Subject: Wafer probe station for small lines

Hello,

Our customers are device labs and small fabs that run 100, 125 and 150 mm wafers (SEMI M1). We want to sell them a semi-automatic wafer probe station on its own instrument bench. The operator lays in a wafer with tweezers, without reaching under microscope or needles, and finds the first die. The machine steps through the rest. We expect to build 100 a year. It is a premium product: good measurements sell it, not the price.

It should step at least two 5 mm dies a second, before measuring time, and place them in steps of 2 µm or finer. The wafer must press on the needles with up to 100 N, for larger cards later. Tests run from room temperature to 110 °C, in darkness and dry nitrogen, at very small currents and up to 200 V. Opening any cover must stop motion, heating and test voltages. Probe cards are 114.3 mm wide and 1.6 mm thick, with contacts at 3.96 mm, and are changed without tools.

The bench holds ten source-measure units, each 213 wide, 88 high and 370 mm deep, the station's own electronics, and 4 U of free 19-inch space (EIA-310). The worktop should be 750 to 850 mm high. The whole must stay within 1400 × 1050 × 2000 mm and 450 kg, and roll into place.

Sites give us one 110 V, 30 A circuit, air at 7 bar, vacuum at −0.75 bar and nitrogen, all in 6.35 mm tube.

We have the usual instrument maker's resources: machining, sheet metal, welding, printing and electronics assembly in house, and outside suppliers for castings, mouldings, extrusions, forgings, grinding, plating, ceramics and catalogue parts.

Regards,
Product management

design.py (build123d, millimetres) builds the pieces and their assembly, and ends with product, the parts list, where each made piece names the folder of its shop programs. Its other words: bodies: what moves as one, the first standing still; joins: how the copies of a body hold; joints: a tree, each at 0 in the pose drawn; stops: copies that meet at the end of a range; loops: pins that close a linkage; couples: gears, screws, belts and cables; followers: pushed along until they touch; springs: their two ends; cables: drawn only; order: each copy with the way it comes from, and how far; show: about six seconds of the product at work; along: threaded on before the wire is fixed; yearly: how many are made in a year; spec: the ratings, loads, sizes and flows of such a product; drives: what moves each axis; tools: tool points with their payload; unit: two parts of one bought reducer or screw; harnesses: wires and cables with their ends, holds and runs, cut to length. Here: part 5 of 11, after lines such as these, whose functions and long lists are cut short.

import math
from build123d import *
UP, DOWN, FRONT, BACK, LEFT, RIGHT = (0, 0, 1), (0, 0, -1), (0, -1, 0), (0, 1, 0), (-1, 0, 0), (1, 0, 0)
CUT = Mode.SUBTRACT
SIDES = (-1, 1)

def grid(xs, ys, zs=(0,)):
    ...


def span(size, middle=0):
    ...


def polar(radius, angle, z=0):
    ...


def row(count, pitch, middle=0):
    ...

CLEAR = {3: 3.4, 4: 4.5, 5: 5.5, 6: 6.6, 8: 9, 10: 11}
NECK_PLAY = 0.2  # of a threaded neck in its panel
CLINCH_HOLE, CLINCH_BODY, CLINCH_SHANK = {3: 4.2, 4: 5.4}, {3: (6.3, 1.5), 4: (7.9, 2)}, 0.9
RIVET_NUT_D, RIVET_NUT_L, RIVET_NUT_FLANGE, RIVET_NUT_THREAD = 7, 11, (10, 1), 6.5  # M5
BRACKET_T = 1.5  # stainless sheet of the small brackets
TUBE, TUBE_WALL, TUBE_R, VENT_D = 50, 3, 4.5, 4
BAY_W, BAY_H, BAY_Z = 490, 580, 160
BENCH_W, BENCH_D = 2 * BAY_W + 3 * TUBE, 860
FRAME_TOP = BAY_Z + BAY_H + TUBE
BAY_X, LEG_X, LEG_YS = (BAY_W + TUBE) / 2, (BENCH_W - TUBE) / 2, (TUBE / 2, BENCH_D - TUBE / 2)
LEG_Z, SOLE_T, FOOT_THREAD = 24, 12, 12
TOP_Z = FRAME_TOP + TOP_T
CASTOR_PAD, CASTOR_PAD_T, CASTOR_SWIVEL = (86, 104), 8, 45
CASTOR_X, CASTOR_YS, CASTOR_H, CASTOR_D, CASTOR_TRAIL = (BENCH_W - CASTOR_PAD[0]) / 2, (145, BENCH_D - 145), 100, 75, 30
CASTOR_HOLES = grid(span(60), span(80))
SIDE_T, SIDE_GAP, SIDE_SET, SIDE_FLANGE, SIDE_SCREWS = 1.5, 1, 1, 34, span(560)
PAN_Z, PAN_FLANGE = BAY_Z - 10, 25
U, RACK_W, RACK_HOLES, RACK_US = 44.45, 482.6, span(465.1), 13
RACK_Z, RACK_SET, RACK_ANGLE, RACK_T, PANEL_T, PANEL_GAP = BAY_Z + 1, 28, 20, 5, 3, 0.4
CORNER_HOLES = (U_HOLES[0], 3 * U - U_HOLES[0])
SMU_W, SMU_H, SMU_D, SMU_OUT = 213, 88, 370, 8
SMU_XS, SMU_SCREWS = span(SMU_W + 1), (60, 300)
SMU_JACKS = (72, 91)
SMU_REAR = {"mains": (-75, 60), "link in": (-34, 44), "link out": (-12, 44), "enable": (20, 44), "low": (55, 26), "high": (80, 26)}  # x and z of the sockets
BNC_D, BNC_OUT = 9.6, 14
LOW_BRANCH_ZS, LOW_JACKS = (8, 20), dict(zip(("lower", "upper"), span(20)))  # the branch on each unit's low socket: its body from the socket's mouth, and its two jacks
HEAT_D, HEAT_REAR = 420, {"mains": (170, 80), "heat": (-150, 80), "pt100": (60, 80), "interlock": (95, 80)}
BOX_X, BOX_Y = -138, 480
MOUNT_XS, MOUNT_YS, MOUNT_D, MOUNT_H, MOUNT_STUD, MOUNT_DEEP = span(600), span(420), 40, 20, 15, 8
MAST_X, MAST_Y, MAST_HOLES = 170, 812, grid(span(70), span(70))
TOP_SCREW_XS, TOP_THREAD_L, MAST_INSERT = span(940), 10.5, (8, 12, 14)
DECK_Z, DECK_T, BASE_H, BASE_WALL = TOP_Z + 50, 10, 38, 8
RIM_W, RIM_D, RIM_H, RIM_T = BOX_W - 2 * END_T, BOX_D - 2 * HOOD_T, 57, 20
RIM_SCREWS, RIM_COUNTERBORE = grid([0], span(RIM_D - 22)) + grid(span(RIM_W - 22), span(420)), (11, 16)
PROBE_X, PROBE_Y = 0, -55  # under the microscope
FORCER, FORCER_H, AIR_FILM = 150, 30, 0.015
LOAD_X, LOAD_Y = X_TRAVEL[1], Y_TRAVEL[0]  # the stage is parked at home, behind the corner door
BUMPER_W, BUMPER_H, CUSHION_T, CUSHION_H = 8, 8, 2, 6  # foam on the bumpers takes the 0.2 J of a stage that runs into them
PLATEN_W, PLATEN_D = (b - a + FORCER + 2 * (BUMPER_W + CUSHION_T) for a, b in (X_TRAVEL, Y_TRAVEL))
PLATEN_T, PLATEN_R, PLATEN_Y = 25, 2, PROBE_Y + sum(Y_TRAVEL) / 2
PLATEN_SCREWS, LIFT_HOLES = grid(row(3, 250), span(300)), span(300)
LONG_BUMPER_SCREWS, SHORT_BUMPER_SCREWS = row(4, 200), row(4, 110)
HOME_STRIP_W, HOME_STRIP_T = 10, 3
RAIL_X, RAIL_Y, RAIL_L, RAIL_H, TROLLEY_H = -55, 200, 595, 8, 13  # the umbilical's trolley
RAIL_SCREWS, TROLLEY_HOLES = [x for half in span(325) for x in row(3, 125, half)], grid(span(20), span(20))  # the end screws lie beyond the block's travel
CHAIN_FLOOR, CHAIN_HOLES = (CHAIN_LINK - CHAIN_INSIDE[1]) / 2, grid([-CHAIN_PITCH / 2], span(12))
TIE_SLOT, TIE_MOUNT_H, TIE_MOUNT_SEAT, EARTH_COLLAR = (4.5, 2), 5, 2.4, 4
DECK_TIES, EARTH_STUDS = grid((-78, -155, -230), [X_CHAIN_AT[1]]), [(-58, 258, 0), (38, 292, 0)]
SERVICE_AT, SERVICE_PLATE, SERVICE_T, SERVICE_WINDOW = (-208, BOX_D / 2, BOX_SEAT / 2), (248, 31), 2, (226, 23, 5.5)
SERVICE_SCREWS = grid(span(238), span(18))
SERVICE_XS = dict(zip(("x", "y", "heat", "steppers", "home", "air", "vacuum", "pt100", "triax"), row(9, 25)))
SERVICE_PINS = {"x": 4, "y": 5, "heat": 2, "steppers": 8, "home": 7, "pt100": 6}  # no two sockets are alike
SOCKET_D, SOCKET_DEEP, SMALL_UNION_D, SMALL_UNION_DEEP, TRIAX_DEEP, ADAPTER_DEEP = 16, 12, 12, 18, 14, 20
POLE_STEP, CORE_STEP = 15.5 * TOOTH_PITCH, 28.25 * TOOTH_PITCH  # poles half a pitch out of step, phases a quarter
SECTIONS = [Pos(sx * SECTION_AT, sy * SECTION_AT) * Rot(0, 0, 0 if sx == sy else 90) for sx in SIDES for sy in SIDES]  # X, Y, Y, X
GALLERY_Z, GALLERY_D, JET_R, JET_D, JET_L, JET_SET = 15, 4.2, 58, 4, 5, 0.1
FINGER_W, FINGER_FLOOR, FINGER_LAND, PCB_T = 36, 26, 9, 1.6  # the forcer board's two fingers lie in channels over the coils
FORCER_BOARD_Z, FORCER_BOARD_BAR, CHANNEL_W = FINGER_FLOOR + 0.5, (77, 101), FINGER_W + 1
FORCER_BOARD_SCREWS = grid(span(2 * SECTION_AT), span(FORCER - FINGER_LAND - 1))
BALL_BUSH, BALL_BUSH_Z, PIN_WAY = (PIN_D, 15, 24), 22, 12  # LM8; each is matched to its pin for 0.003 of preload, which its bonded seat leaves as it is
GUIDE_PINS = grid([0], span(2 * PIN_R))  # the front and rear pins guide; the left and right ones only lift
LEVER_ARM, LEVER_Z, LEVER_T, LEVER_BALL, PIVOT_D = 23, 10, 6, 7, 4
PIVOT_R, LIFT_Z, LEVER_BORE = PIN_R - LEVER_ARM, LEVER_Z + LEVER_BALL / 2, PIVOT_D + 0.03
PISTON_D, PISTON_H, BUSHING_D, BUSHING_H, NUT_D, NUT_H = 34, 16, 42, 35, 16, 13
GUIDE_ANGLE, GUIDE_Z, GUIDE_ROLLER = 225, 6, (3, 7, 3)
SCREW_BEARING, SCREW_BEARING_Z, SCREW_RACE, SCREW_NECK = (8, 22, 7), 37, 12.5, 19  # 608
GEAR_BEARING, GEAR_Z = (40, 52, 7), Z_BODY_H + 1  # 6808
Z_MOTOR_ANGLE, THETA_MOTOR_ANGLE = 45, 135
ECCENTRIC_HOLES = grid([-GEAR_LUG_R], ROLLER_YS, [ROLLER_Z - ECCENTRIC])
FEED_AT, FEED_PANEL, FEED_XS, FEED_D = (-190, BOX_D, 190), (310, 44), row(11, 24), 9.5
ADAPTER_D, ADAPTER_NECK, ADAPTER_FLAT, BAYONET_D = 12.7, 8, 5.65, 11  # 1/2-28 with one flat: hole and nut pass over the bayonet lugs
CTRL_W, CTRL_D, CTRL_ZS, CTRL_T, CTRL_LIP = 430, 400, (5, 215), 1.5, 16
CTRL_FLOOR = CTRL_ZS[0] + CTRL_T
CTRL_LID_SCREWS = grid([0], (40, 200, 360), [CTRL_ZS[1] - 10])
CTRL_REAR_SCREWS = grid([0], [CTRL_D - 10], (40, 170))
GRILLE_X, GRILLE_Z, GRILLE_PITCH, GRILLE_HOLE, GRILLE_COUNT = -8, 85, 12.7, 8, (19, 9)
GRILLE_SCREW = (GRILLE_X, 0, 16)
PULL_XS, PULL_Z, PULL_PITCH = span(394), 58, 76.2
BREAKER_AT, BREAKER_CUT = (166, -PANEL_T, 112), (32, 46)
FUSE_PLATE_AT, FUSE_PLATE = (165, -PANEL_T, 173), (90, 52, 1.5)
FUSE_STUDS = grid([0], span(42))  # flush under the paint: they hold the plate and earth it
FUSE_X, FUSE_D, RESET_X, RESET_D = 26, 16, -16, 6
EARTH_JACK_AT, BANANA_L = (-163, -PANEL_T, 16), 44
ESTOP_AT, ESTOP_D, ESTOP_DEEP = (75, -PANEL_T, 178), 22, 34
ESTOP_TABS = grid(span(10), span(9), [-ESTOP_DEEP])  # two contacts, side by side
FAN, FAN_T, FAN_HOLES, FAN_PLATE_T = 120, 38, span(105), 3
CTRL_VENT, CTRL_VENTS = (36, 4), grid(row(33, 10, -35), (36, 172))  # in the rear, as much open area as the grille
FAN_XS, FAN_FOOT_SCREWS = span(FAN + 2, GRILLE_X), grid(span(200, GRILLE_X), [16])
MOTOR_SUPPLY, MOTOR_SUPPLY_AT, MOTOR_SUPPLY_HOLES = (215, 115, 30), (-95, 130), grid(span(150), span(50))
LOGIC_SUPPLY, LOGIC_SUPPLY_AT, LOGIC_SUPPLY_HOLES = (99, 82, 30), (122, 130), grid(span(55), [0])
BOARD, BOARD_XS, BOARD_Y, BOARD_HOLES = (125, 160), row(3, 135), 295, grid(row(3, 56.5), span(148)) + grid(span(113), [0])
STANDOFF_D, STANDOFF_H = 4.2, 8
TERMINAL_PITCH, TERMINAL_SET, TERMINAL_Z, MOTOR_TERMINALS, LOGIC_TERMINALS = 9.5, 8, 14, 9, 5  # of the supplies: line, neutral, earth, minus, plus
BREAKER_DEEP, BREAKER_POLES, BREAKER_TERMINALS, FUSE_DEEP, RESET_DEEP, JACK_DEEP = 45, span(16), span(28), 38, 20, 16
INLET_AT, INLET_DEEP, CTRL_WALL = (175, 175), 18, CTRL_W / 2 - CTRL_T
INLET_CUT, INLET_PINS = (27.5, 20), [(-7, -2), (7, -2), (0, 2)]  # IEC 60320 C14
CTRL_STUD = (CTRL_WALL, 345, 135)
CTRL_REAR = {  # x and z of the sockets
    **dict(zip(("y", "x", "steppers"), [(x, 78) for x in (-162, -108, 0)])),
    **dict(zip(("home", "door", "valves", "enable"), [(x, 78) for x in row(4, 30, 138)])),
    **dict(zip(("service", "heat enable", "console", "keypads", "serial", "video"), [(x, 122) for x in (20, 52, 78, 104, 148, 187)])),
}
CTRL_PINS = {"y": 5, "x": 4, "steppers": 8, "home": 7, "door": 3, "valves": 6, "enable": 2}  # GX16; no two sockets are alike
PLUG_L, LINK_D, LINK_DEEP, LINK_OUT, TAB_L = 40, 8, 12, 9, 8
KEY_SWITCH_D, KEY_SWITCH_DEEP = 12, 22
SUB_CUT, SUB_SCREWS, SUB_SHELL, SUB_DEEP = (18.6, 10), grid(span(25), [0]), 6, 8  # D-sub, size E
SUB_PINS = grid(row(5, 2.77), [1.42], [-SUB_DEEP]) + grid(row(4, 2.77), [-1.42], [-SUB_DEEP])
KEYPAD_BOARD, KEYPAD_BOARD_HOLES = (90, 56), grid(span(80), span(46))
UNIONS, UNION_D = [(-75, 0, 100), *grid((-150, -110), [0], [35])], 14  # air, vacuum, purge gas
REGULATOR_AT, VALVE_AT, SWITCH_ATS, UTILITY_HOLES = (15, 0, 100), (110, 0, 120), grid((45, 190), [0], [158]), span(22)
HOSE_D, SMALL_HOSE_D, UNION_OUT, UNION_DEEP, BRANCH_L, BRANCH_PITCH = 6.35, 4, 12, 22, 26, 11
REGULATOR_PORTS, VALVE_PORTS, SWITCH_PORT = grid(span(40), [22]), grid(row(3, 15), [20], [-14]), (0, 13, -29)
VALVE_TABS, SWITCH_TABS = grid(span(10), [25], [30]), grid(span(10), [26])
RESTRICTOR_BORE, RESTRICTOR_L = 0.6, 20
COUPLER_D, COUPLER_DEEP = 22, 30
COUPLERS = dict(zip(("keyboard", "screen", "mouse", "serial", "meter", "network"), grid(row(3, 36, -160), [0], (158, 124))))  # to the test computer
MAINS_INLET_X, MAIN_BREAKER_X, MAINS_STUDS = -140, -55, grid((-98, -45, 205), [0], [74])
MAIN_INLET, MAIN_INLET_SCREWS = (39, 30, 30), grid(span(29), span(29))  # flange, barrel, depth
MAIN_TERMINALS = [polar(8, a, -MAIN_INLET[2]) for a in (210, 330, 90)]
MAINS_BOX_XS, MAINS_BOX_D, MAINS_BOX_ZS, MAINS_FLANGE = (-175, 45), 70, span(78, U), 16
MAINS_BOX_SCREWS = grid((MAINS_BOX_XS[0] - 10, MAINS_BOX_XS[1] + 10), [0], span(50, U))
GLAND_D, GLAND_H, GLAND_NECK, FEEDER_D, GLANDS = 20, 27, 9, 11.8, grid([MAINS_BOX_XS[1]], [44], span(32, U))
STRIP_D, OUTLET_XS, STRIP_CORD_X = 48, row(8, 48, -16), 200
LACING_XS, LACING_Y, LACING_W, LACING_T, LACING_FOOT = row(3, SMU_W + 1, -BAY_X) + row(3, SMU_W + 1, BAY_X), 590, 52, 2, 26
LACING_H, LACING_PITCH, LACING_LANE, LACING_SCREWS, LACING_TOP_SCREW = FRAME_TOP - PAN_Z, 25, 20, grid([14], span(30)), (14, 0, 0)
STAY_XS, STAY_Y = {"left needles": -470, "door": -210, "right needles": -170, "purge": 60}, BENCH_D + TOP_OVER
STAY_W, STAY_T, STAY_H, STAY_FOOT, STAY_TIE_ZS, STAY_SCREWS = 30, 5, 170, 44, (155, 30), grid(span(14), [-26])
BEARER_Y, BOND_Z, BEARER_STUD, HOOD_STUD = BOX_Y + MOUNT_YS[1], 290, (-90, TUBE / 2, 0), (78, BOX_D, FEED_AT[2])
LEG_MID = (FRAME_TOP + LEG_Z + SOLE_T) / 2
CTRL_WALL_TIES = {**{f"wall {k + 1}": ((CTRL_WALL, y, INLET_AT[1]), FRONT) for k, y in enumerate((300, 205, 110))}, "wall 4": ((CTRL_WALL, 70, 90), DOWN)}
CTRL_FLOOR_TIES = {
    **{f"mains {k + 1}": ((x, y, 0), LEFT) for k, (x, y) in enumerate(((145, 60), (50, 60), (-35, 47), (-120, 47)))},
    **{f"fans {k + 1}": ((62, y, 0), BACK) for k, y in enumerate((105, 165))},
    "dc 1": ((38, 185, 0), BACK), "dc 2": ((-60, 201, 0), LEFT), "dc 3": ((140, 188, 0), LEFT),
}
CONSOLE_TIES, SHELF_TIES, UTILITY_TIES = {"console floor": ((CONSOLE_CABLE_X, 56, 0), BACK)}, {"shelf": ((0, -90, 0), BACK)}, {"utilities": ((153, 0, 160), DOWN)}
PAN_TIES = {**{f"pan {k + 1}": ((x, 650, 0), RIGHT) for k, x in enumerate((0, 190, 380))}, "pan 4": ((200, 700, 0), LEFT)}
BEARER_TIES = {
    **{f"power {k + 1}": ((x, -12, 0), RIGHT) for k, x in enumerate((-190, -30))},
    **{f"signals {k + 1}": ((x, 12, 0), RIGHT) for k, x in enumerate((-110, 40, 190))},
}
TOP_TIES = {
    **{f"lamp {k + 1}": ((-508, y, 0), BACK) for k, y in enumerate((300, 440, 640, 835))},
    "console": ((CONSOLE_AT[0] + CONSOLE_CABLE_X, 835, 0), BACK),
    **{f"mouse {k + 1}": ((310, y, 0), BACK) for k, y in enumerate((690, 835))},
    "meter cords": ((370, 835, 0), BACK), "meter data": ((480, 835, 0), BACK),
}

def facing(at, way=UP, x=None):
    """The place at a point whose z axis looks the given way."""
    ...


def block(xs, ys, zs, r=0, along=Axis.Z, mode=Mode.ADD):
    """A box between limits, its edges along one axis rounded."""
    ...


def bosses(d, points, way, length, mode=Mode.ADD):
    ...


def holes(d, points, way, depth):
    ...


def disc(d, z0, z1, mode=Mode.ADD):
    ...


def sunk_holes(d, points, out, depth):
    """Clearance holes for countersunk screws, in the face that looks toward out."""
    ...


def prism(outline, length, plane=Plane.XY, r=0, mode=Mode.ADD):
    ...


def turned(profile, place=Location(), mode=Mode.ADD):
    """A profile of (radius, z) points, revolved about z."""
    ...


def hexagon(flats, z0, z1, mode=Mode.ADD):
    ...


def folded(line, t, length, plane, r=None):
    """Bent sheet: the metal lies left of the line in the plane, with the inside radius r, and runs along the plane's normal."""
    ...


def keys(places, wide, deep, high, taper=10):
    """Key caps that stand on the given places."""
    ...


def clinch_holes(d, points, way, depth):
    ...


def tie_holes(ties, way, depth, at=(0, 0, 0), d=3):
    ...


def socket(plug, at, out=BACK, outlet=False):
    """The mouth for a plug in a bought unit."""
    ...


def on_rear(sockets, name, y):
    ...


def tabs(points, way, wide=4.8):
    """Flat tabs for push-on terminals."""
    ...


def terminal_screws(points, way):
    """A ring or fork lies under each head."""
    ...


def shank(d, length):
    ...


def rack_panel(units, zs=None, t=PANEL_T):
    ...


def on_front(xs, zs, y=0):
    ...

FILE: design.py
def make_smu_case():
    with BuildPart() as case:
        block(span(SMU_W), (-SMU_OUT, 12), (0, SMU_H), 4, Axis.Y)
        block(span(SMU_W - 3), (12, SMU_D - SMU_OUT), (0, SMU_H - 2), 3, Axis.Y)
        add(make_smu_display(), mode=CUT)
        keys(on_front(row(9, 15, -11), (10, 22), -SMU_OUT) + on_front([-93], (12, 34, 66), -SMU_OUT), 11.5, 6.5, 2)
        holes(4, grid([0], SMU_SCREWS), UP, 8)
        for name, plug in (("mains", "C13"), ("link in", "RJ45"), ("link out", "RJ45"), ("enable", "pluggable 3.81 2")):
            socket(plug, on_rear(SMU_REAR, name, SMU_D - SMU_OUT))
        bosses(BNC_D, [on_rear(SMU_REAR, name, SMU_D - SMU_OUT) for name in ("low", "high")], BACK, BNC_OUT)  # triaxial outputs
    return case.part


def make_smu_display():
    with BuildPart() as display:
        prism([(-72, 45), (60, 45), (60, 82), (-72, 82), (-72, 60), (-99, 60), (-99, 52), (-72, 52)], -1.5, Plane.XZ.offset(SMU_OUT), 1.5)
    return display.part


def make_smu_keys():
    with BuildPart() as pad:
        keys(on_front(row(8, 14, -22), [34], -SMU_OUT) + on_front(SMU_JACKS[:1], (16, 29), -SMU_OUT) + on_front(SMU_JACKS[1:], [14], -SMU_OUT), 10.5, 7, 2)
    return pad.part


def make_smu_jacks(z):
    """Two 4 mm safety sockets, 19 mm apart."""
    with BuildPart() as jacks:
        bosses(12, grid(SMU_JACKS, [-SMU_OUT], [z]), FRONT, 2)
        holes(4, grid(SMU_JACKS, [-SMU_OUT], [z]), FRONT, 2)
    return jacks.part


def make_low_branch():
    """A triaxial adapter, one plug to two jacks, that carries the common low from unit to unit; x points up"""
    with BuildPart() as branch:
        disc(14.5, -10, LOW_BRANCH_ZS[0])
        block(span(34), span(14.5), LOW_BRANCH_ZS, 5)
        bosses(BNC_D, grid(LOW_JACKS.values(), [0], LOW_BRANCH_ZS[1:]), UP, BNC_OUT)
        disc(BNC_D, -10, 0, CUT)
    return branch.part


def make_heat_controller_case():
    with BuildPart() as case:
        rack_panel(3, CORNER_HOLES)
        block(span(425), (0, HEAT_D), (3, 3 * U - 3))
        for name, plug in (("mains", "C13"), ("heat", "pluggable 5.08 2"), ("pt100", "pluggable 3.81 4"), ("interlock", "pluggable 3.81 2")):
            socket(plug, on_rear(HEAT_REAR, name, HEAT_D))
        block(span(410), (-9, -PANEL_T), (8, 3 * U - 8), 3, Axis.Y)
        block(span(392), (-9, -6), (16, 3 * U - 16), mode=CUT)
        block(span(392), (-6.6, -6), (69, 71))
        for x in span(402):  # bow handles
            folded([(-9, 122), (-42, 122), (-42, 11), (-9, 11)], 6, 7, Plane.YZ.offset(x - 3.5))
        block((18, 82), (-8, -6), (26, 98), 2, Axis.Y)
        block((98, 180), (-7.5, -6), (76, 104), 2, Axis.Y)
    return case.part


def make_heat_controller_keys():
    with BuildPart() as pad:
        keys(on_front(row(4, 13, 50), row(4, 14, 62), -8), 7, 7, 2)
    return pad.part


def make_heat_controller_buttons():
    with BuildPart() as buttons:
        keys(on_front([-143], [44], -6), 19, 16, 6)
        keys(on_front([-90], [46], -6), 21, 11, 4)
    return buttons.part


def make_controller_front():
    x, _, z = FUSE_PLATE_AT
    with BuildPart() as front:
        rack_panel(5)
        holes(GRILLE_HOLE, grid(row(GRILLE_COUNT[0], GRILLE_PITCH, GRILLE_X), [0], row(GRILLE_COUNT[1], GRILLE_PITCH, GRILLE_Z)), FRONT, PANEL_T)
        holes(CLEAR[4], grid(PULL_XS, [0], span(PULL_PITCH, PULL_Z)), FRONT, PANEL_T)
        holes(CLEAR[3], [GRILLE_SCREW] + [(x + u, 0, z + v) for u, v, _ in FUSE_STUDS], FRONT, PANEL_T)
        block(span(BREAKER_CUT[0], BREAKER_AT[0]), (-PANEL_T, 0), span(BREAKER_CUT[1], BREAKER_AT[2]), mode=CUT)
        block(span(FUSE_PLATE[0] - 12, x), (-PANEL_T, 0), span(FUSE_PLATE[1] - 20, z), 3, Axis.Y, CUT)
        holes(8 + NECK_PLAY, [EARTH_JACK_AT], BACK, PANEL_T)
        holes(ESTOP_D + NECK_PLAY, [ESTOP_AT], BACK, PANEL_T)
    return front.part


def make_controller_chassis():
    """Floor and sides; the handles' screws hold its front flanges to the panel"""
    half, (low, top), flange = CTRL_W / 2, CTRL_ZS, 28
    with BuildPart() as chassis:
        folded([(-half, top), (-half, low), (half, low), (half, top)], CTRL_T, CTRL_D - 5, Plane.XZ.offset(-CTRL_D))
        folded([(half - flange, 0), (half, 0), (half, 6)], CTRL_T, 130, Plane.XY.offset(low + 7))
        folded([(-half, 6), (-half, 0), (flange - half, 0)], CTRL_T, 130, Plane.XY.offset(low + 7))
        holes(CLEAR[4], grid(PULL_XS, [0], span(PULL_PITCH, PULL_Z)), BACK, CTRL_T)
        with Locations((-half, 0)):
            holes(CLEAR[3], CTRL_LID_SCREWS + CTRL_REAR_SCREWS, RIGHT, CTRL_W)
        holes(CLEAR[3], FAN_FOOT_SCREWS, UP, CTRL_FLOOR)
        with Locations(MOTOR_SUPPLY_AT):
            holes(CLEAR[4], MOTOR_SUPPLY_HOLES, UP, CTRL_FLOOR)
        with Locations(LOGIC_SUPPLY_AT):
            holes(CLEAR[3], LOGIC_SUPPLY_HOLES, UP, CTRL_FLOOR)
        with Locations(*grid(BOARD_XS, [BOARD_Y])):
            holes(STANDOFF_D, BOARD_HOLES, UP, CTRL_FLOOR)
        tie_holes(CTRL_FLOOR_TIES, UP, CTRL_FLOOR, d=CLINCH_HOLE[3])
        tie_holes(CTRL_WALL_TIES, RIGHT, CTRL_T, d=CLINCH_HOLE[3])
        holes(CLEAR[5], [CTRL_STUD], RIGHT, CTRL_T)
    return chassis.part


def make_controller_rear():
    half, low, top = CTRL_W / 2 - CTRL_T, CTRL_FLOOR + 2, CTRL_ZS[1] - CTRL_T
    with BuildPart() as rear:
        folded([(half, -CTRL_LIP), (half, 0), (-half, 0), (-half, -CTRL_LIP)], CTRL_T, top - low, Plane.XY.offset(low))
        with Locations((-half, -CTRL_D)):
            clinch_holes(3, CTRL_REAR_SCREWS, RIGHT, CTRL_W)
        with BuildSketch(Plane.XZ), Locations(*CTRL_VENTS):
            SlotOverall(*CTRL_VENT, 90)
        extrude(amount=CTRL_T, mode=CUT)
        block(span(INLET_CUT[0], INLET_AT[0]), (-CTRL_T, 0), span(INLET_CUT[1], INLET_AT[1]), mode=CUT)
        for d, names in ((SOCKET_D, CTRL_PINS), (LINK_D, ("console", "keypads", "heat enable")), (FEED_D, ("video",)), (KEY_SWITCH_D, ("service",))):
            holes(d + NECK_PLAY, [on_rear(CTRL_REAR, name, 0) for name in names], FRONT, CTRL_T)
        with Locations(on_rear(CTRL_REAR, "serial", 0)):
            block(span(SUB_CUT[0]), (-CTRL_T, 0), span(SUB_CUT[1]), 3, Axis.Y, CUT)
            holes(3.2, SUB_SCREWS, FRONT, CTRL_T)
    return rear.part


def make_controller_lid():
    half, start = CTRL_W / 2 - CTRL_T, 5
    with BuildPart() as lid:
        folded([(half, -CTRL_LIP), (half, 0), (-half, 0), (-half, -CTRL_LIP)], CTRL_T, CTRL_D - start - CTRL_LIP - 2, Plane.XZ.offset(CTRL_LIP + 2 - CTRL_D))
        block(span(2 * half - 8), (1, CTRL_D), (-CTRL_T, 0))
        with Locations((-half, 0, -CTRL_ZS[1])):
            clinch_holes(3, CTRL_LID_SCREWS, RIGHT, CTRL_W)
    return lid.part


def make_fan_plate():
    wide = 2 * FAN + 16
    with BuildPart() as plate:
        folded([(0, GRILLE_Z + FAN / 2 + 5), (0, CTRL_FLOOR), (26, CTRL_FLOOR)], FAN_PLATE_T, wide, Plane.YZ.offset(GRILLE_X - wide / 2))
        with Locations(*grid(FAN_XS, [0], [GRILLE_Z])):
            holes(FAN - 4, [(0, 0, 0)], BACK, FAN_PLATE_T)
            sunk_holes(4, grid(FAN_HOLES, [0], FAN_HOLES), FRONT, FAN_PLATE_T)
        holes(3, [GRILLE_SCREW], BACK, FAN_PLATE_T)
        holes(3, FAN_FOOT_SCREWS, UP, CTRL_FLOOR + FAN_PLATE_T)
    return plate.part


def make_fan():
    with BuildPart() as fan:
        block(span(FAN), span(FAN), (0, FAN_T), 6)
        disc(FAN - 4, 0, FAN_T, CUT)
        holes(CLEAR[4], grid(FAN_HOLES, FAN_HOLES), UP, FAN_T)
        disc(46, 4, FAN_T)
        with PolarLocations(0, 2, 45, 180):
            block(span(FAN), span(5), (FAN_T - 3, FAN_T))
        with PolarLocations(37, 7), Locations(Pos(0, 0, 18) * Rot(40, 0, 0)):
            Box(36, 30, 1.5)
    return fan.part


def supply_terminals(size, count):
    return grid([size[0] / 2 - TERMINAL_SET], row(count, TERMINAL_PITCH), [TERMINAL_Z])

def make_power_supply(size, points, d, terminals):
    long, wide, high = size
    with BuildPart() as supply:
        block(span(long), span(wide), (0, high))
        block((long / 2 - 2 * TERMINAL_SET, long / 2), span(wide - 3), (8, high), mode=CUT)
        with Locations((long / 2 - TERMINAL_SET, 0)):
            block(span(12), span(terminals * TERMINAL_PITCH), (8, TERMINAL_Z))
            with GridLocations(0, TERMINAL_PITCH, 1, terminals + 1):
                block(span(12), span(1.2), (8, TERMINAL_Z + 7))
        terminal_screws(supply_terminals(size, terminals), UP)
        holes(d, points, UP, 6)
    return supply.part


def make_bare_board(size, screw_holes):
    with BuildPart() as board:
        block(*map(span, size), (0, PCB_T), 2)
        holes(3.2, screw_holes, UP, PCB_T)
    return board.part


def make_processor_board():
    return make_bare_board(BOARD, BOARD_HOLES)


def make_driver_board():
    """Two microstepping axes"""
    return make_bare_board(BOARD, BOARD_HOLES)


def make_keypad_board():
    """Scans the keys of the console or of the shelf"""
    return make_bare_board(KEYPAD_BOARD, KEYPAD_BOARD_HOLES)


def make_rack_handle():
    with BuildPart() as handle:
        half = PULL_PITCH / 2 + 4
        folded([(half, 0), (half, 36), (-half, 36), (-half, 0)], 8, 12, Plane.XZ.offset(-6), 4)
        holes(4, grid(span(PULL_PITCH), [0]), UP, 10)
    return handle.part


def make_breaker_body():
    with BuildPart() as body:
        block(span(40), span(54), (0, 4), 2)
        block(span(22), span(34), (2, 4), 2, mode=CUT)
        block(span(BREAKER_CUT[0]), span(BREAKER_CUT[1]), (-BREAKER_DEEP, 0))
        block(span(1.5), span(BREAKER_CUT[1]), (-BREAKER_DEEP - 6, 0))  # barrier between the poles
        terminal_screws(grid(BREAKER_POLES, BREAKER_TERMINALS, [-BREAKER_DEEP]), DOWN)
    return body.part


def make_breaker_toggle():
    with BuildPart() as toggle:
        prism([(-9, 2), (7, 2), (9, 16), (4, 17)], 9, Plane.YZ.offset(-4.5))
    return toggle.part


def make_fuse_plate():
    with BuildPart() as plate:
        block(span(FUSE_PLATE[0]), span(FUSE_PLATE[1]), (0, FUSE_PLATE[2]), 2)
        holes(FUSE_D + NECK_PLAY, [(FUSE_X, 0, 0)], UP, FUSE_PLATE[2])
        holes(RESET_D + NECK_PLAY, [(RESET_X, 0, 0)], UP, FUSE_PLATE[2])
        holes(3, FUSE_STUDS, UP, FUSE_PLATE[2])
    return plate.part


def make_panel_part(head, high, neck, deep, bore=0):
    """A round bought part in a panel hole: the head stands on z = 0, the neck reaches through."""
    with BuildPart() as part:
        turned([(bore / 2, -deep), (neck / 2, -deep), (neck / 2, 0), (head / 2, 0), (head / 2, 0.3 * high), (0.4 * head, 0.3 * high), (0.38 * head, high), (bore / 2, high)])
    return part.part


def make_fuse_holder():
    with BuildPart() as holder:
        add(make_panel_part(23, 12, FUSE_D, FUSE_DEEP))
        tabs(grid(span(10), [0], [-FUSE_DEEP]), DOWN)
    return holder.part


def make_stop_button_body():
    """Its collar stands on the panel, and its two contacts lie behind"""
    with BuildPart() as body:
        turned([(0, -ESTOP_DEEP), (ESTOP_D / 2, -ESTOP_DEEP), (ESTOP_D / 2, 0), (30, 0), (30, 1.5), (14, 1.5), (14, 8), (0, 8)])
        tabs(ESTOP_TABS, DOWN)
    return body.part


def make_stop_button_head():
    with BuildPart() as head:
        turned([(0, 8), (12, 8), (20, 12), (20, 20), (14, 26), (0, 26)])
    return head.part


def make_key_switch():
    """With its key in and turned, the stage may be run with the box open, for service; heater and instruments stay off"""
    with BuildPart() as switch:
        add(make_panel_part(16, 4, KEY_SWITCH_D, KEY_SWITCH_DEEP))
        block(span(1.5), span(6), (-10, 4), mode=CUT)
    return switch.part


def make_coupler(plug):
    """A socket on each side of the panel"""
    with BuildPart() as coupler:
        add(make_panel_part(27, 4, COUPLER_D, COUPLER_DEEP))
        socket(plug, (0, 0, 4), UP)
        socket(plug, (0, 0, -COUPLER_DEEP), DOWN)
    return coupler.part


def make_serial_socket():
    """D-sub with nine pins; the panel's back lies on the flange at z = 0"""
    with BuildPart() as sub:
        block(span(30.8), span(12.5), (-1, 0), 1)
        block(span(19), span(10.7), (-5, 0), 2)
        bosses(5, SUB_SCREWS, DOWN, 5)
        holes(3, SUB_SCREWS, DOWN, 5)
        for wall, mode in ((0.4, Mode.ADD), (0, CUT)):
            prism([(-7.3 - wall, -4.1 - wall), (7.3 + wall, -4.1 - wall), (8.8 + wall, 4.1 + wall), (-8.8 - wall, 4.1 + wall)], SUB_SHELL, r=2.5 + wall, mode=mode)
        bosses(1, SUB_PINS, UP, SUB_DEEP + 5)
    return sub.part


def make_jack_screw():
    with BuildPart() as screw:
        turned([*shank(3, 6), (1.5, 0), (0, 0)])
        hexagon(5, 0, SUB_SHELL - CTRL_T)
        disc(2.5, 1, SUB_SHELL, CUT)
    return screw.part


def make_cable_gland():
    with BuildPart() as gland:
        turned([(0, -GLAND_NECK), (GLAND_D / 2, -GLAND_NECK), (GLAND_D / 2, GLAND_H - 3), (7, GLAND_H), (0, GLAND_H)])
        hexagon(24, 0, 5)
        hexagon(24, 10, 20)
        disc(FEEDER_D, -GLAND_NECK, GLAND_H, CUT)
    return gland.part


def make_banana_plug():
    with BuildPart() as plug:
        turned([(0, -14), (2, -14), (2, 0), (5.5, 0), (5.5, 26), (3, BANANA_L), (0, BANANA_L)])
    return plug.part


def make_mains_inlet():
    """IEC 60320 C14."""
    wide, high = INLET_CUT
    with BuildPart() as inlet:
        block(span(wide + 4), span(high + 4), (0, 3), 2)
        block(span(wide), span(high), (-INLET_DEEP, 0))
        prism([(-12.2, -8.2), (12.2, -8.2), (12.2, 3), (7, 8.2), (-7, 8.2), (-12.2, 3)], 17, Plane.XY.offset(-14), mode=CUT)
        with Locations(*INLET_PINS):
            block(span(2), span(4), (-INLET_DEEP, 0))
        tabs([(x, y, -INLET_DEEP) for x, y in INLET_PINS], DOWN, 6.3)
    return inlet.part


def make_main_inlet():
    """A locking 32 A inlet, with screw terminals for 6 mm2 in its back."""
    flange, d, deep = MAIN_INLET
    with BuildPart() as inlet:
        block(span(flange), span(flange), (0, PANEL_T), 4)
        disc(d, -deep, 0)
        disc(d - 5, -20, PANEL_T, CUT)
        disc(11, -20, 0)
        holes(CLEAR[4], MAIN_INLET_SCREWS, UP, PANEL_T)
        holes(4.5, MAIN_TERMINALS, UP, 8)
    return inlet.part


def make_power_strip():
    """Eight C13 outlets that face into the bay, behind the strip's own 15 A breaker"""
    with BuildPart() as strip:
        rack_panel(1)
        block(span(440), (0, STRIP_D), (1, U - 1), 3, Axis.X)
        block(span(26, STRIP_CORD_X - 10), (-PANEL_T - 5, 0), span(14, U / 2), 2, Axis.Y)  # the breaker's rocker
        for x in OUTLET_XS:
            socket("C13", (x, STRIP_D, U / 2), outlet=True)
    return strip.part


def make_mains_panel():
    with BuildPart() as panel:
        rack_panel(2)
        with Locations(facing((MAINS_INLET_X, 0, U), FRONT, RIGHT)):
            disc(MAIN_INLET[1] + 2 * NECK_PLAY, 0, PANEL_T, CUT)
            holes(4, MAIN_INLET_SCREWS, UP, PANEL_T)
        block(span(BREAKER_CUT[1], MAIN_BREAKER_X), (-PANEL_T, 0), span(BREAKER_CUT[0], U), mode=CUT)
        holes(CLEAR[5], MAINS_STUDS, FRONT, PANEL_T)
        holes(CLEAR[4], MAINS_BOX_SCREWS, FRONT, PANEL_T)
    return panel.part


def make_mains_box():
    """Closes the live terminals in"""
    (left, right), (low, top), relief = MAINS_BOX_XS, MAINS_BOX_ZS, 2
    with BuildPart() as box:
        folded([(left - MAINS_FLANGE, 0), (left, 0), (left, MAINS_BOX_D), (right, MAINS_BOX_D), (right, 0), (right + MAINS_FLANGE, 0)], CTRL_T, top - low - 2 * relief, Plane.XY.offset(low + relief))
        folded([(1, top), (MAINS_BOX_D, top), (MAINS_BOX_D, low), (1, low)], CTRL_T, right - left - 2 * relief, Plane.YZ.offset(left + relief))
        clinch_holes(4, MAINS_BOX_SCREWS, BACK, CTRL_T)
        holes(GLAND_D + NECK_PLAY, GLANDS, RIGHT, CTRL_T)
    return box.part


def make_utility_panel():
    with BuildPart() as panel:
        rack_panel(4)
        holes(UNION_D + NECK_PLAY, UNIONS, FRONT, PANEL_T)
        with Locations(REGULATOR_AT, VALVE_AT, *SWITCH_ATS):
            holes(CLEAR[4], grid(UTILITY_HOLES, [0]), FRONT, PANEL_T)
        holes(COUPLER_D + NECK_PLAY, COUPLERS.values(), FRONT, PANEL_T)
        tie_holes(UTILITY_TIES, FRONT, PANEL_T)
    return panel.part


def make_filter_regulator():
    with BuildPart() as regulator:
        block(span(40), (0, 44), span(32), 4)
        turned([(0, -92), (4, -92), (4, -82), (15, -74), (17, -16), (17, 16), (14, 24), (14, 58), (0, 58)], Pos(0, 22))
        bosses(40, [(0, 44, 0)], BACK, 22)  # gauge
        for port, way in zip(REGULATOR_PORTS, (RIGHT, LEFT)):
            holes(HOSE_D, [port], way, 12)
        holes(4, grid(UTILITY_HOLES, [0]), BACK, 9)
    return regulator.part


def make_vacuum_valve():
    with BuildPart() as valve:
        block(span(46), (0, 20), (-24, 12), 2)
        block(span(24), (1, 25), (12, 44), 3)
        holes(HOSE_D, VALVE_PORTS, FRONT, 12)  # pump, chuck, vent
        tabs(VALVE_TABS, BACK)
        holes(4, grid(UTILITY_HOLES, [0]), BACK, 7)
    return valve.part


def make_pressure_switch():
    with BuildPart() as switch:
        block(span(31), (0, 26), span(31), 3, Axis.Y)
        bosses(11, [(0, 13, -15)], DOWN, 14)
        holes(SMALL_HOSE_D, [SWITCH_PORT], UP, 10)
        holes(4, grid(UTILITY_HOLES, [0]), BACK, 7)
        tabs(SWITCH_TABS, BACK)
    return switch.part


def make_vacuum_restrictor():
    """In the valve's pump port, so that the switch behind it reads the chuck and not the pump: -70 kPa or more with any wafer held, -7 without"""
    stem, bore = HOSE_D / 2, RESTRICTOR_BORE / 2
    with BuildPart() as restrictor:
        turned([(2, -12), (stem, -12), (stem, 3), (5.5, 3), (5.5, RESTRICTOR_L), (stem, RESTRICTOR_L), (stem, 6), (bore, 6), (bore, 4), (2, 4)])
    return restrictor.part


def make_hose_branch():
    """A plug-in Y: its stem sits in a push-in port"""
    mouths = grid(span(BRANCH_PITCH), [0], [BRANCH_L])
    with BuildPart() as branch:
        disc(HOSE_D, -12, 6)
        with BuildSketch(Plane.XY.offset(4)):
            SlotCenterToCenter(BRANCH_PITCH, 10)
        extrude(amount=10)
        bosses(9.5, mouths, DOWN, 12)
        holes(SMALL_HOSE_D, mouths, DOWN, 19)
        block(span(BRANCH_PITCH), span(3), (7, 10), mode=CUT)
        disc(4, -12, 9, CUT)
    return branch.part


# Places of the copies, in the order in which they are fitted
PLACES, BODIES, JOINS, ORDER = {}, {"frame": []}, [], []
SEATS, STUDS, PLUGS = {}, {}, {}  # seats for cable ties, earth studs and round plugs, by the names that the harnesses use
HERE, OUT_AT_REAR = Location(), (0, 450, 0)


def put(steps, piece, places, way=UP, travel=80, body=None, beyond=(), **how):
    """One step of assembly: notes where the copies of a piece (or the pieces of one bought unit) go, and gives their names. Beyond are further moves outward."""
    how = {"path": [[v * travel for v in way], *map(list, beyond)]} if beyond else how
    places = places if isinstance(places, list) else [places]
    pieces = [piece] if isinstance(piece, str) else piece
    sets = []
    for place in places:
        for name in pieces:
            PLACES.setdefault(name, []).append(place)
        sets.append([f"{name}-{len(PLACES[name])}" for name in pieces])
    names = sum(sets, [])
    for together in [names] if len(pieces) == 1 else sets:
        steps.append({"put": list(together), **(how or ({"from": list(way), "travel": travel} if steps else {}))})
    if body:
        BODIES.setdefault(body, []).extend(names)
    return names


def put_group(steps, name, group, way=UP, travel=150, **how):
    steps += [{"group": name, "steps": group}, {"put": ["@" + name], **(how or {"from": list(way), "travel": travel})}]


def way_of(frame, way):
    """A direction of a module's frame, in the product's."""
    return [round(v, 6) for v in (frame * Pos(*way)).position - frame.position]


def point_of(frame, point):
    return [round(v, 4) for v in (frame * Pos(*point)).position]


def screws(steps, kind, d, length, points, out, frame=HERE, body=None, side=None, beyond=()):
    """Screws whose heads look toward out. Where there is no room above a screw, side gives the move by which it comes over its hole."""
    piece, way = f"{kind} screw M{d}x{length}", way_of(frame, out)
    if not side:
        return put(steps, piece, [frame * facing(p, out) for p in points], way, length + 2, body, beyond)
    for p in points:
        put(steps, piece, frame * facing(p, out), way, length + 2, body, [way_of(frame, side(*p))])


def nuts(steps, d, points, out, frame=HERE, body=None, beyond=()):
    put(steps, f"Nut M{d}", [frame * facing(p, out) for p in points], way_of(frame, out), 2 * d, body, beyond)


def clinch_nuts(steps, d, sheet, points, out, frame, beyond=()):
    """Pressed into the face of a sheet that looks toward out."""
    join("press", put(steps, f"Clinch nut M{d}", [frame * facing(p, out) for p in points], way_of(frame, out), 10, beyond=beyond), sheet)


def outward(x, y, z):
    return (x, y, 0)


def panel_nuts(steps, d, places, thickness, travel=45):
    """Nuts behind a panel, for the parts that stand on its face at the given places."""
    put(steps, {FEED_D: "Socket nut", ADAPTER_D: "Adapter nut"}.get(d, f"Panel nut M{d}"), [at * facing((0, 0, -thickness), DOWN) for at in places], way_of(places[0], DOWN), travel)


def stand_board(steps, piece, sheet, frames, points):
    """Boards on standoffs that are pressed into a sheet; each frame lies on the sheet's underside."""
    join("press", put(steps, "Standoff", [at * Pos(p) for at in frames for p in points], DOWN, 12), sheet)
    boards = put(steps, piece, [at * Pos(0, 0, STANDOFF_H) for at in frames])
    for at in frames:
        screws(steps, "Button", 3, 6, points, UP, at * Pos(0, 0, STANDOFF_H + PCB_T))
    return boards


def last_put(steps):
    return steps[-1]["put"][0]


def place_of(copy):
    piece, number = copy.rsplit("-", 1)
    return PLACES[piece][int(number) - 1]


def tie_nuts(steps, sheet, ties, frame, out):
    """Clinch nuts for the tie mounts on a thin sheet."""
    clinch_nuts(steps, 3, sheet, [point for point, _ in ties.values()], out, frame)


def tie_mounts(steps, ties, frame, out, screw=6, beyond=()):
    places = [frame * facing(at, out, along) for at, along in ties.values()]
    for name, copy, at in zip(ties, put(steps, "Tie mount", places, way_of(frame, out), 10, beyond=beyond), places):
        SEATS[name] = (copy, at * Pos(0, 0, TIE_MOUNT_H))
    return put(steps, f"Sunk screw M3x{screw}", [at * Pos(0, 0, TIE_MOUNT_SEAT) for at in places], way_of(frame, out), 10, beyond=beyond)


def earth_stud(steps, name, at, sheet=0):
    """In a tapped hole, or with a nut behind a sheet."""
    (STUDS[name],) = put(steps, "Earth stud", at, way_of(at, UP), 10)
    if sheet:
        put(steps, "Nut M5", at * facing((0, 0, -sheet), DOWN), way_of(at, DOWN), 10)


def tow_bracket(axis, frame, end, body):
    """The steps that screw a chain's moving end under its tow bracket."""
    steps = []
    put(steps, f"{axis} tow bracket", frame, body=body)
    put(steps, "Chain end", frame * end, DOWN, 30, body)
    screws(steps, "Sunk", 3, 6, CHAIN_HOLES, UP, frame * end * Pos(0, 0, CHAIN_FLOOR), body)
    nuts(steps, 3, CHAIN_HOLES, DOWN, frame * end * Pos(0, 0, -BRACKET_T), body)
    return steps


def round_plugs(side, sockets, pins):
    for name, copy in sockets.items():
        PLUGS[side, name] = (copy, *put(ORDER, f"Round plug {pins[name]}", place_of(copy), BACK, 60, beyond=[(-23, 0, 0), OUT_AT_REAR]), pins[name])


def join(how, first, second):
    """Joins copies pair by pair; a single copy is joined to each of the others."""
    count = max(len(first), len(second))
    JOINS.extend([first[k * len(first) // count], second[k * len(second) // count], how] for k in range(count))


def on_chuck(radius, angle, z):
    """A place on the chuck's rim: z looks outward, and x along the rim."""
    return LIFT * facing(polar(radius, angle, z), polar(1, angle), polar(1, angle + 90))


def copies(piece, shape):
    return [place * shape for place in PLACES[piece]]


# Bench
weldment = []
LONG_ZS = (BAY_Z - TUBE / 2, FRAME_TOP - TUBE / 2)
legs = put(weldment, "Leg", Pos(-LEG_X, LEG_YS[0], LEG_MID))
side_rails = put(weldment, "Side rail", [Pos(-LEG_X, BENCH_D / 2, z) * Rot(turn, 0, 0) for z, turn in zip(LONG_ZS, (0, 180))], BACK)
legs += put(weldment, "Leg", Pos(-LEG_X, LEG_YS[1], LEG_MID), BACK)
long_rails = put(weldment, "Long rail", [Pos(0, y, z) for y in LEG_YS for z in LONG_ZS], RIGHT)
LACING_FEET, pan = [(x + u, LACING_Y + v, PAN_Z) for x in LACING_XS for u, v, _ in LACING_SCREWS], []
floor_pan = put(pan, "Floor pan", Pos(0, BENCH_D / 2, PAN_Z))
clinch_nuts(pan, 4, floor_pan, LACING_FEET, DOWN, Pos(0, 0, -SIDE_T))
tie_nuts(pan, floor_pan, PAN_TIES, Pos(0, 0, PAN_Z - SIDE_T), DOWN)
put_group(weldment, "floor pan", pan, DOWN, 80)
join("weld", floor_pan, long_rails[::2])
bearers = put(weldment, "Bearer", [Pos(0, BOX_Y + y, LONG_ZS[1]) for y in MOUNT_YS])
centre_posts = put(weldment, "Centre post", [Pos(0, y, BAY_Z + BAY_H / 2) * Rot(0, 0, turn) for y, turn in zip(LEG_YS, (0, 180))], FRONT)
legs += put(weldment, "Leg", [Pos(LEG_X, y, LEG_MID) for y in LEG_YS], RIGHT)
side_rails += put(weldment, "Side rail", [Pos(LEG_X, BENCH_D / 2, z) * Rot(turn, 0, 0) for z, turn in zip(LONG_ZS, (0, 180))], RIGHT)
join("weld", legs, put(weldment, "Leg sole", [Pos(p) for p in grid(span(2 * LEG_X), LEG_YS, [LEG_Z])], DOWN))
join("weld", side_rails[::2], put(weldment, "Castor pad", [Pos(p) for p in grid(span(2 * CASTOR_X), CASTOR_YS, [BAY_Z - TUBE - CASTOR_PAD_T])], DOWN))
for k in (0, 1):  # MIG welds
    join("weld", legs[2 * k : 2 * k + 2], long_rails)
    join("weld", legs[k::2], side_rails)
    join("weld", [side_rails[2 * k + 1]], bearers)
join("weld", centre_posts, long_rails)

# A rack's frame lies on the face of its rails, in the middle of the bay, with y into the bench.
LEFT_BAY, RIGHT_BAY = (Pos(s * BAY_X, RACK_SET, RACK_Z) for s in SIDES)
LEFT_REAR, RIGHT_REAR = (Pos(s * BAY_X, BENCH_D - RACK_SET, RACK_Z) * Rot(0, 0, 180) for s in SIDES)
for bay, uprights in ((LEFT_BAY, [legs[0], centre_posts[0]]), (RIGHT_BAY, [centre_posts[0], legs[2]]), (LEFT_REAR, [centre_posts[1], legs[1]]), (RIGHT_REAR, [legs[3], centre_posts[1]])):
    join("weld", uprights, put(weldment, "Rack rail", [bay * Pos(s * BAY_W / 2, 0, RACK_US * U / 2) * Rot(0, 90 + 90 * s, 0) for s in SIDES], way_of(bay, FRONT)))
for name, tube, at in (("front leg", legs[0], facing((-BENCH_W / 2, LEG_YS[0], BOND_Z), LEFT)), ("rear leg", legs[1], facing((-LEG_X, BENCH_D - TUBE, BOND_Z), FRONT)), ("bearer", bearers[1], place_of(bearers[1]) * facing(BEARER_STUD, BACK))):
    (STUDS[name],) = put(weldment, "Frame earth stud", at, way_of(at, UP), 20, beyond=[(-TUBE, 0, 0), (0, 0, FRAME_TOP)])
    join("weld", [STUDS[name]], [tube])
ORDER += weldment

put(ORDER, "Levelling foot", [Pos(p) for p in grid(span(2 * LEG_X), LEG_YS)], DOWN)
CASTORS = grid(span(2 * CASTOR_X), CASTOR_YS, [BAY_Z - TUBE - CASTOR_PAD_T])
put(ORDER, ("Castor fork", "Castor wheel"), [Pos(p) * Rot(0, 0, turn) for p, turn in zip(CASTORS, (0, 180, 0, 180))], DOWN)
for p in CASTORS:
    screws(ORDER, "Button", 8, 10, CASTOR_HOLES, DOWN, Pos(p) * Pos(0, 0, -3), side=outward)
for rail in side_rails:
    at = place_of(rail)
    join("crimp", put(ORDER, "Rivet nut", [at * Pos(0, y, TUBE / 2) for y in SIDE_SCREWS], way_of(at, UP), 20, beyond=[(at.position.X / 5, 0, 0)]), [rail])
for s in SIDES:
    put(ORDER, "Side panel", Pos(s * (BENCH_W / 2 - SIDE_SET), BENCH_D / 2, BAY_Z) * Rot(0, 0, 90 - 90 * s), (s, 0, 0))
for z, out in zip(span(BAY_H - 2 * (RIVET_NUT_FLANGE[1] + SIDE_T), BAY_Z + BAY_H / 2), (UP, DOWN)):
    screws(ORDER, "Button", 5, 12, grid(span(2 * LEG_X), SIDE_SCREWS, [z]), out, Pos(0, BENCH_D / 2), side=lambda x, y, z: (-x / 4, 0, 0))
lacing_posts = put(ORDER, "Lacing post", [Pos(x, LACING_Y, PAN_Z) for x in LACING_XS], UP, LACING_H + 10)
screws(ORDER, "Button", 4, 6, LACING_FEET, UP, Pos(0, 0, LACING_T), beyond=[(0, -LACING_W - 10, 0), (0, 0, FRAME_TOP)])
tie_mounts(ORDER, PAN_TIES, Pos(0, 0, PAN_Z), UP, beyond=[(80, 0, 50), OUT_AT_REAR])
tie_mounts(ORDER, BEARER_TIES, Pos(0, BEARER_Y, FRAME_TOP - TUBE), DOWN, beyond=[(BAY_X, 0, -50), OUT_AT_REAR])
worktop = put(ORDER, "Worktop", Pos(0, 0, FRAME_TOP))
put(ORDER, "Mast insert", [Pos(MAST_X, MAST_Y, TOP_Z - MAST_INSERT[2]) * Pos(p) for p in MAST_HOLES])
screws(ORDER, "Button", 4, 10, grid(LACING_XS, [LACING_Y], [FRAME_TOP - LACING_T]), DOWN, Pos(LACING_TOP_SCREW), side=lambda x, y, z: ((math.copysign(BAY_X, x) - x) / 5, 400, -400))
tie_mounts(ORDER, TOP_TIES, Pos(0, 0, TOP_Z), UP, 16)
STAYS = Pos(0, STAY_Y, TOP_Z)
put(ORDER, "Cable stay", [STAYS * Pos(x, 0) for x in STAY_XS.values()])
screws(ORDER, "Button", 4, 16, [(x + u, v, STAY_T) for x in STAY_XS.values() for u, v, _ in STAY_SCREWS], UP, STAYS)
tie_mounts(ORDER, {f"{name} stay {k + 1}": ((x, 0, z), DOWN) for name, x in STAY_XS.items() for k, z in enumerate(STAY_TIE_ZS)}, STAYS, BACK)
screws(ORDER, "Cap", 4, 12, grid(TOP_SCREW_XS, MOUNT_YS, [FRAME_TOP - TUBE_WALL]), DOWN, Pos(0, BOX_Y), side=lambda *_: (0, 0, -TUBE))

# Prober base
DECK = Pos(BOX_X, BOX_Y, DECK_Z)
PLATEN_TOP = DECK * Pos(0, PLATEN_Y, PLATEN_T)
base = []
put(base, "Base casting", DECK)
put(base, "Platen", DECK * Pos(0, PLATEN_Y))
screws(base, "Cap", 8, 40, PLATEN_SCREWS, DOWN, Pos(BOX_X, BOX_Y + PLATEN_Y, TOP_Z + MOUNT_H))
put(base, "Rubber mount", [Pos(BOX_X + x, BOX_Y + y, TOP_Z) for x in MOUNT_XS for y in MOUNT_YS], DOWN)
put_group(ORDER, "base", base)
screws(ORDER, "Cap", 8, 25, grid(MOUNT_XS, MOUNT_YS), DOWN, Pos(BOX_X, BOX_Y, FRAME_TOP - TUBE_WALL), side=lambda *_: (0, 0, -TUBE))
base_rim = put(ORDER, "Base rim", DECK)
screws(ORDER, "Cap", 6, 50, RIM_SCREWS, UP, DECK * Pos(0, 0, RIM_H - RIM_COUNTERBORE[1]))
FRONT_BUMPER, REAR_BUMPER = (PLATEN_TOP * Rot(0, 0, turn) * Pos(0, (BUMPER_W - PLATEN_D) / 2) for turn in (0, 180))
LEFT_BUMPER, RIGHT_BUMPER = (PLATEN_TOP * Rot(0, 0, turn) * Pos(0, (BUMPER_W - PLATEN_W) / 2) for turn in (-90, 90))
for size, places in (("Long", [FRONT_BUMPER, REAR_BUMPER]), ("Short", [LEFT_BUMPER, RIGHT_BUMPER])):
    join("glue", put(ORDER, f"{size} bumper", places), put(ORDER, f"{size} cushion", places))
for strip, home, far, xs in (("X home strip", RIGHT_BUMPER, LEFT_BUMPER, SHORT_BUMPER_SCREWS), ("Y home strip", FRONT_BUMPER, REAR_BUMPER, LONG_BUMPER_SCREWS)):
    put(ORDER, strip, home * Pos(0, 0, BUMPER_H))
    screws(ORDER, "Sunk", 3, 16, grid(xs, [0], [BUMPER_H + HOME_STRIP_T]), UP, home)
    screws(ORDER, "Button", 3, 12, grid(xs, [0], [BUMPER_H]), UP, far)
TOWED = DECK * Pos(LOAD_X, 0)  # the deck's frame as the trolley carries it along
RAIL, TROLLEY = (frame * Pos(RAIL_X, RAIL_Y) for frame in (DECK, TOWED))
BODIES["trolley"] = put(ORDER, ("Trolley rail", "Trolley block"), RAIL)[1:]
PLACES["Trolley block"] = [TROLLEY]
screws(ORDER, "Cap", 3, 10, grid(RAIL_SCREWS, [0], [RAIL_H - 4.5]), UP, RAIL)
tie_mounts(ORDER, {f"deck {k + 1}": (p, RIGHT) for k, p in enumerate(DECK_TIES)}, DECK, UP, 8)
(STUDS["stage"],) = put(ORDER, "Earth stud", DECK * Pos(EARTH_STUDS[0]), path=[[0, 0, 10], [0, -20, 0], [0, 0, 80]])
earth_stud(ORDER, "base", DECK * Pos(EARTH_STUDS[1]))

SERVICE, service = DECK * facing(SERVICE_AT, BACK, LEFT), []
SERVICE_SOCKETS = dict(zip(SERVICE_PINS, ("X motor socket", "Y motor socket", "Heater socket", "Stepper socket", "Home socket", "Pt100 socket")))
put(service, "Service plate", SERVICE)
for name, piece in SERVICE_SOCKETS.items():
    put(service, piece, SERVICE * Pos(SERVICE_XS[name], 0), FRONT, 20)
panel_nuts(service, SOCKET_D, [SERVICE * facing((SERVICE_XS[name], 0, 0), DOWN) for name in SERVICE_PINS], SERVICE_T)
for piece, d, names in (("Small bulkhead union", SMALL_UNION_D, ("air", "vacuum")), ("Triaxial socket", FEED_D, ("triax",))):
    put(service, piece, [SERVICE * Pos(SERVICE_XS[name], 0, SERVICE_T) for name in names], BACK, 25)
    panel_nuts(service, d, PLACES[piece], SERVICE_T)
put_group(ORDER, "service plate", service, BACK, 60)
screws(ORDER, "Button", 3, 8, SERVICE_SCREWS, UP, SERVICE * Pos(0, 0, SERVICE_T))

# Forcer: while the sections are glued up and potted, a comb across the underside holds all eight cores by their teeth, so that neither magnets nor pockets set the phases; the underside is then lapped.
# Every screw and nut that travels with stage or trolley is set in thread locker.
PARKED = TOWED * Pos(PROBE_X, PROBE_Y + LOAD_Y)
STAGE = PARKED * Pos(0, 0, PLATEN_T + AIR_FILM)
stage, coils = [], []
forcer = put(stage, "Forcer", STAGE, body="forcer")
for k, at in enumerate(SECTIONS):
    section, phases = [], [STAGE * at * Pos(x, 0) for x in span(CORE_STEP)]
    magnet = put(section, "Motor magnet", STAGE * at, body="forcer")
    cores = put(section, "Motor core", phases, body="forcer")
    join("glue", cores, magnet)
    coils += put(section, "Motor coil", phases, body="forcer", in_place="wound")
    join("glue", coils[-2:], cores)
    put_group(stage, f"motor section {k + 1}", section, DOWN, 40)
    join("glue", put(stage, "Motor potting", STAGE * at, body="forcer", in_place="poured"), forcer + cores)

join("glue", put(stage, "Air jet", [STAGE * Pos(polar(JET_R, 90 * k, JET_SET)) for k in range(4)], DOWN, 10, "forcer"), forcer)
for way in (LEFT, FRONT, RIGHT):  # the galleries' plugs, in thread sealant
    screws(stage, "Set", 5, 5, [Vector(way) * (FORCER / 2 - 1) + Vector(0, 0, GALLERY_Z)], way, STAGE, "forcer")
put(stage, "Air fitting", STAGE * facing((0, FORCER / 2, GALLERY_Z), BACK), BACK, 10, "forcer")
join("solder", coils, put(stage, "Forcer board", STAGE * Pos(0, 0, FORCER_BOARD_Z), body="forcer"))
screws(stage, "Button", 3, 6, FORCER_BOARD_SCREWS, UP, STAGE * Pos(0, 0, FORCER_BOARD_Z + PCB_T), "forcer")

# Z body, from below: screw, piston and levers
LIFT, lift = STAGE * Pos(0, 0, FORCER_H), []
QUARTERS = [LIFT * Rot(0, 0, 90 * k) for k in range(4)]
z_body = put(lift, "Z body", LIFT, body="forcer")
outer, inner = put(lift, ("Screw bearing outer", "Screw bearing inner"), LIFT * Pos(0, 0, SCREW_BEARING_Z), DOWN)
BODIES["forcer"].append(outer)
BODIES["lead screw"] = [inner]
join("press", [outer] + put(lift, "Main bushing", LIFT, DOWN, body="forcer"), z_body)
join("glue", put(lift, "Ball bush", [LIFT * Pos(x, y, BALL_BUSH_Z) for x, y, _ in GUIDE_PINS], body="forcer"), z_body)
join("press", put(lift, "Lead screw", LIFT, DOWN, body="lead screw"), [inner])
plunger, GUIDE = [], LIFT * facing((0, 0, LIFT_Z + GUIDE_Z), polar(1, GUIDE_ANGLE))
piston = put(plunger, "Piston", LIFT * Pos(0, 0, LIFT_Z), body="piston")
join("press", put(plunger, "Lead nut", LIFT * Pos(0, 0, LIFT_Z + PISTON_H - NUT_H), body="piston"), piston)
guide_pin = put(plunger, "Dowel 3x10", GUIDE * Pos(0, 0, PISTON_D / 2 - 6.5), way_of(GUIDE, UP), 15, "piston")
join("press", guide_pin, piston + put(plunger, "Guide roller", GUIDE * Pos(0, 0, PISTON_D / 2 + 0.5), way_of(GUIDE, UP), 15, "piston"))
put_group(lift, "piston", plunger, DOWN, 50)
for k, at in enumerate(QUARTERS):
    put(lift, "Lift lever", at * Pos(PIVOT_R, 0, LEVER_Z), DOWN, 25, f"lever {k + 1}")
    join("press", put(lift, "Dowel 4x30", at * facing((PIVOT_R, -15, LEVER_Z), BACK), way_of(at, BACK), 45, "forcer"), z_body)

# From above: theta gear, steppers and belt
SECTOR = LIFT * Pos(0, 0, GEAR_Z) * Rot(0, 0, THETA_MOTOR_ANGLE)
sector, ROLLER_SEATS = [], [SECTOR * facing(p, RIGHT, UP) for p in ECCENTRIC_HOLES]
theta_gear = put(sector, "Theta gear", SECTOR, body="theta gear")
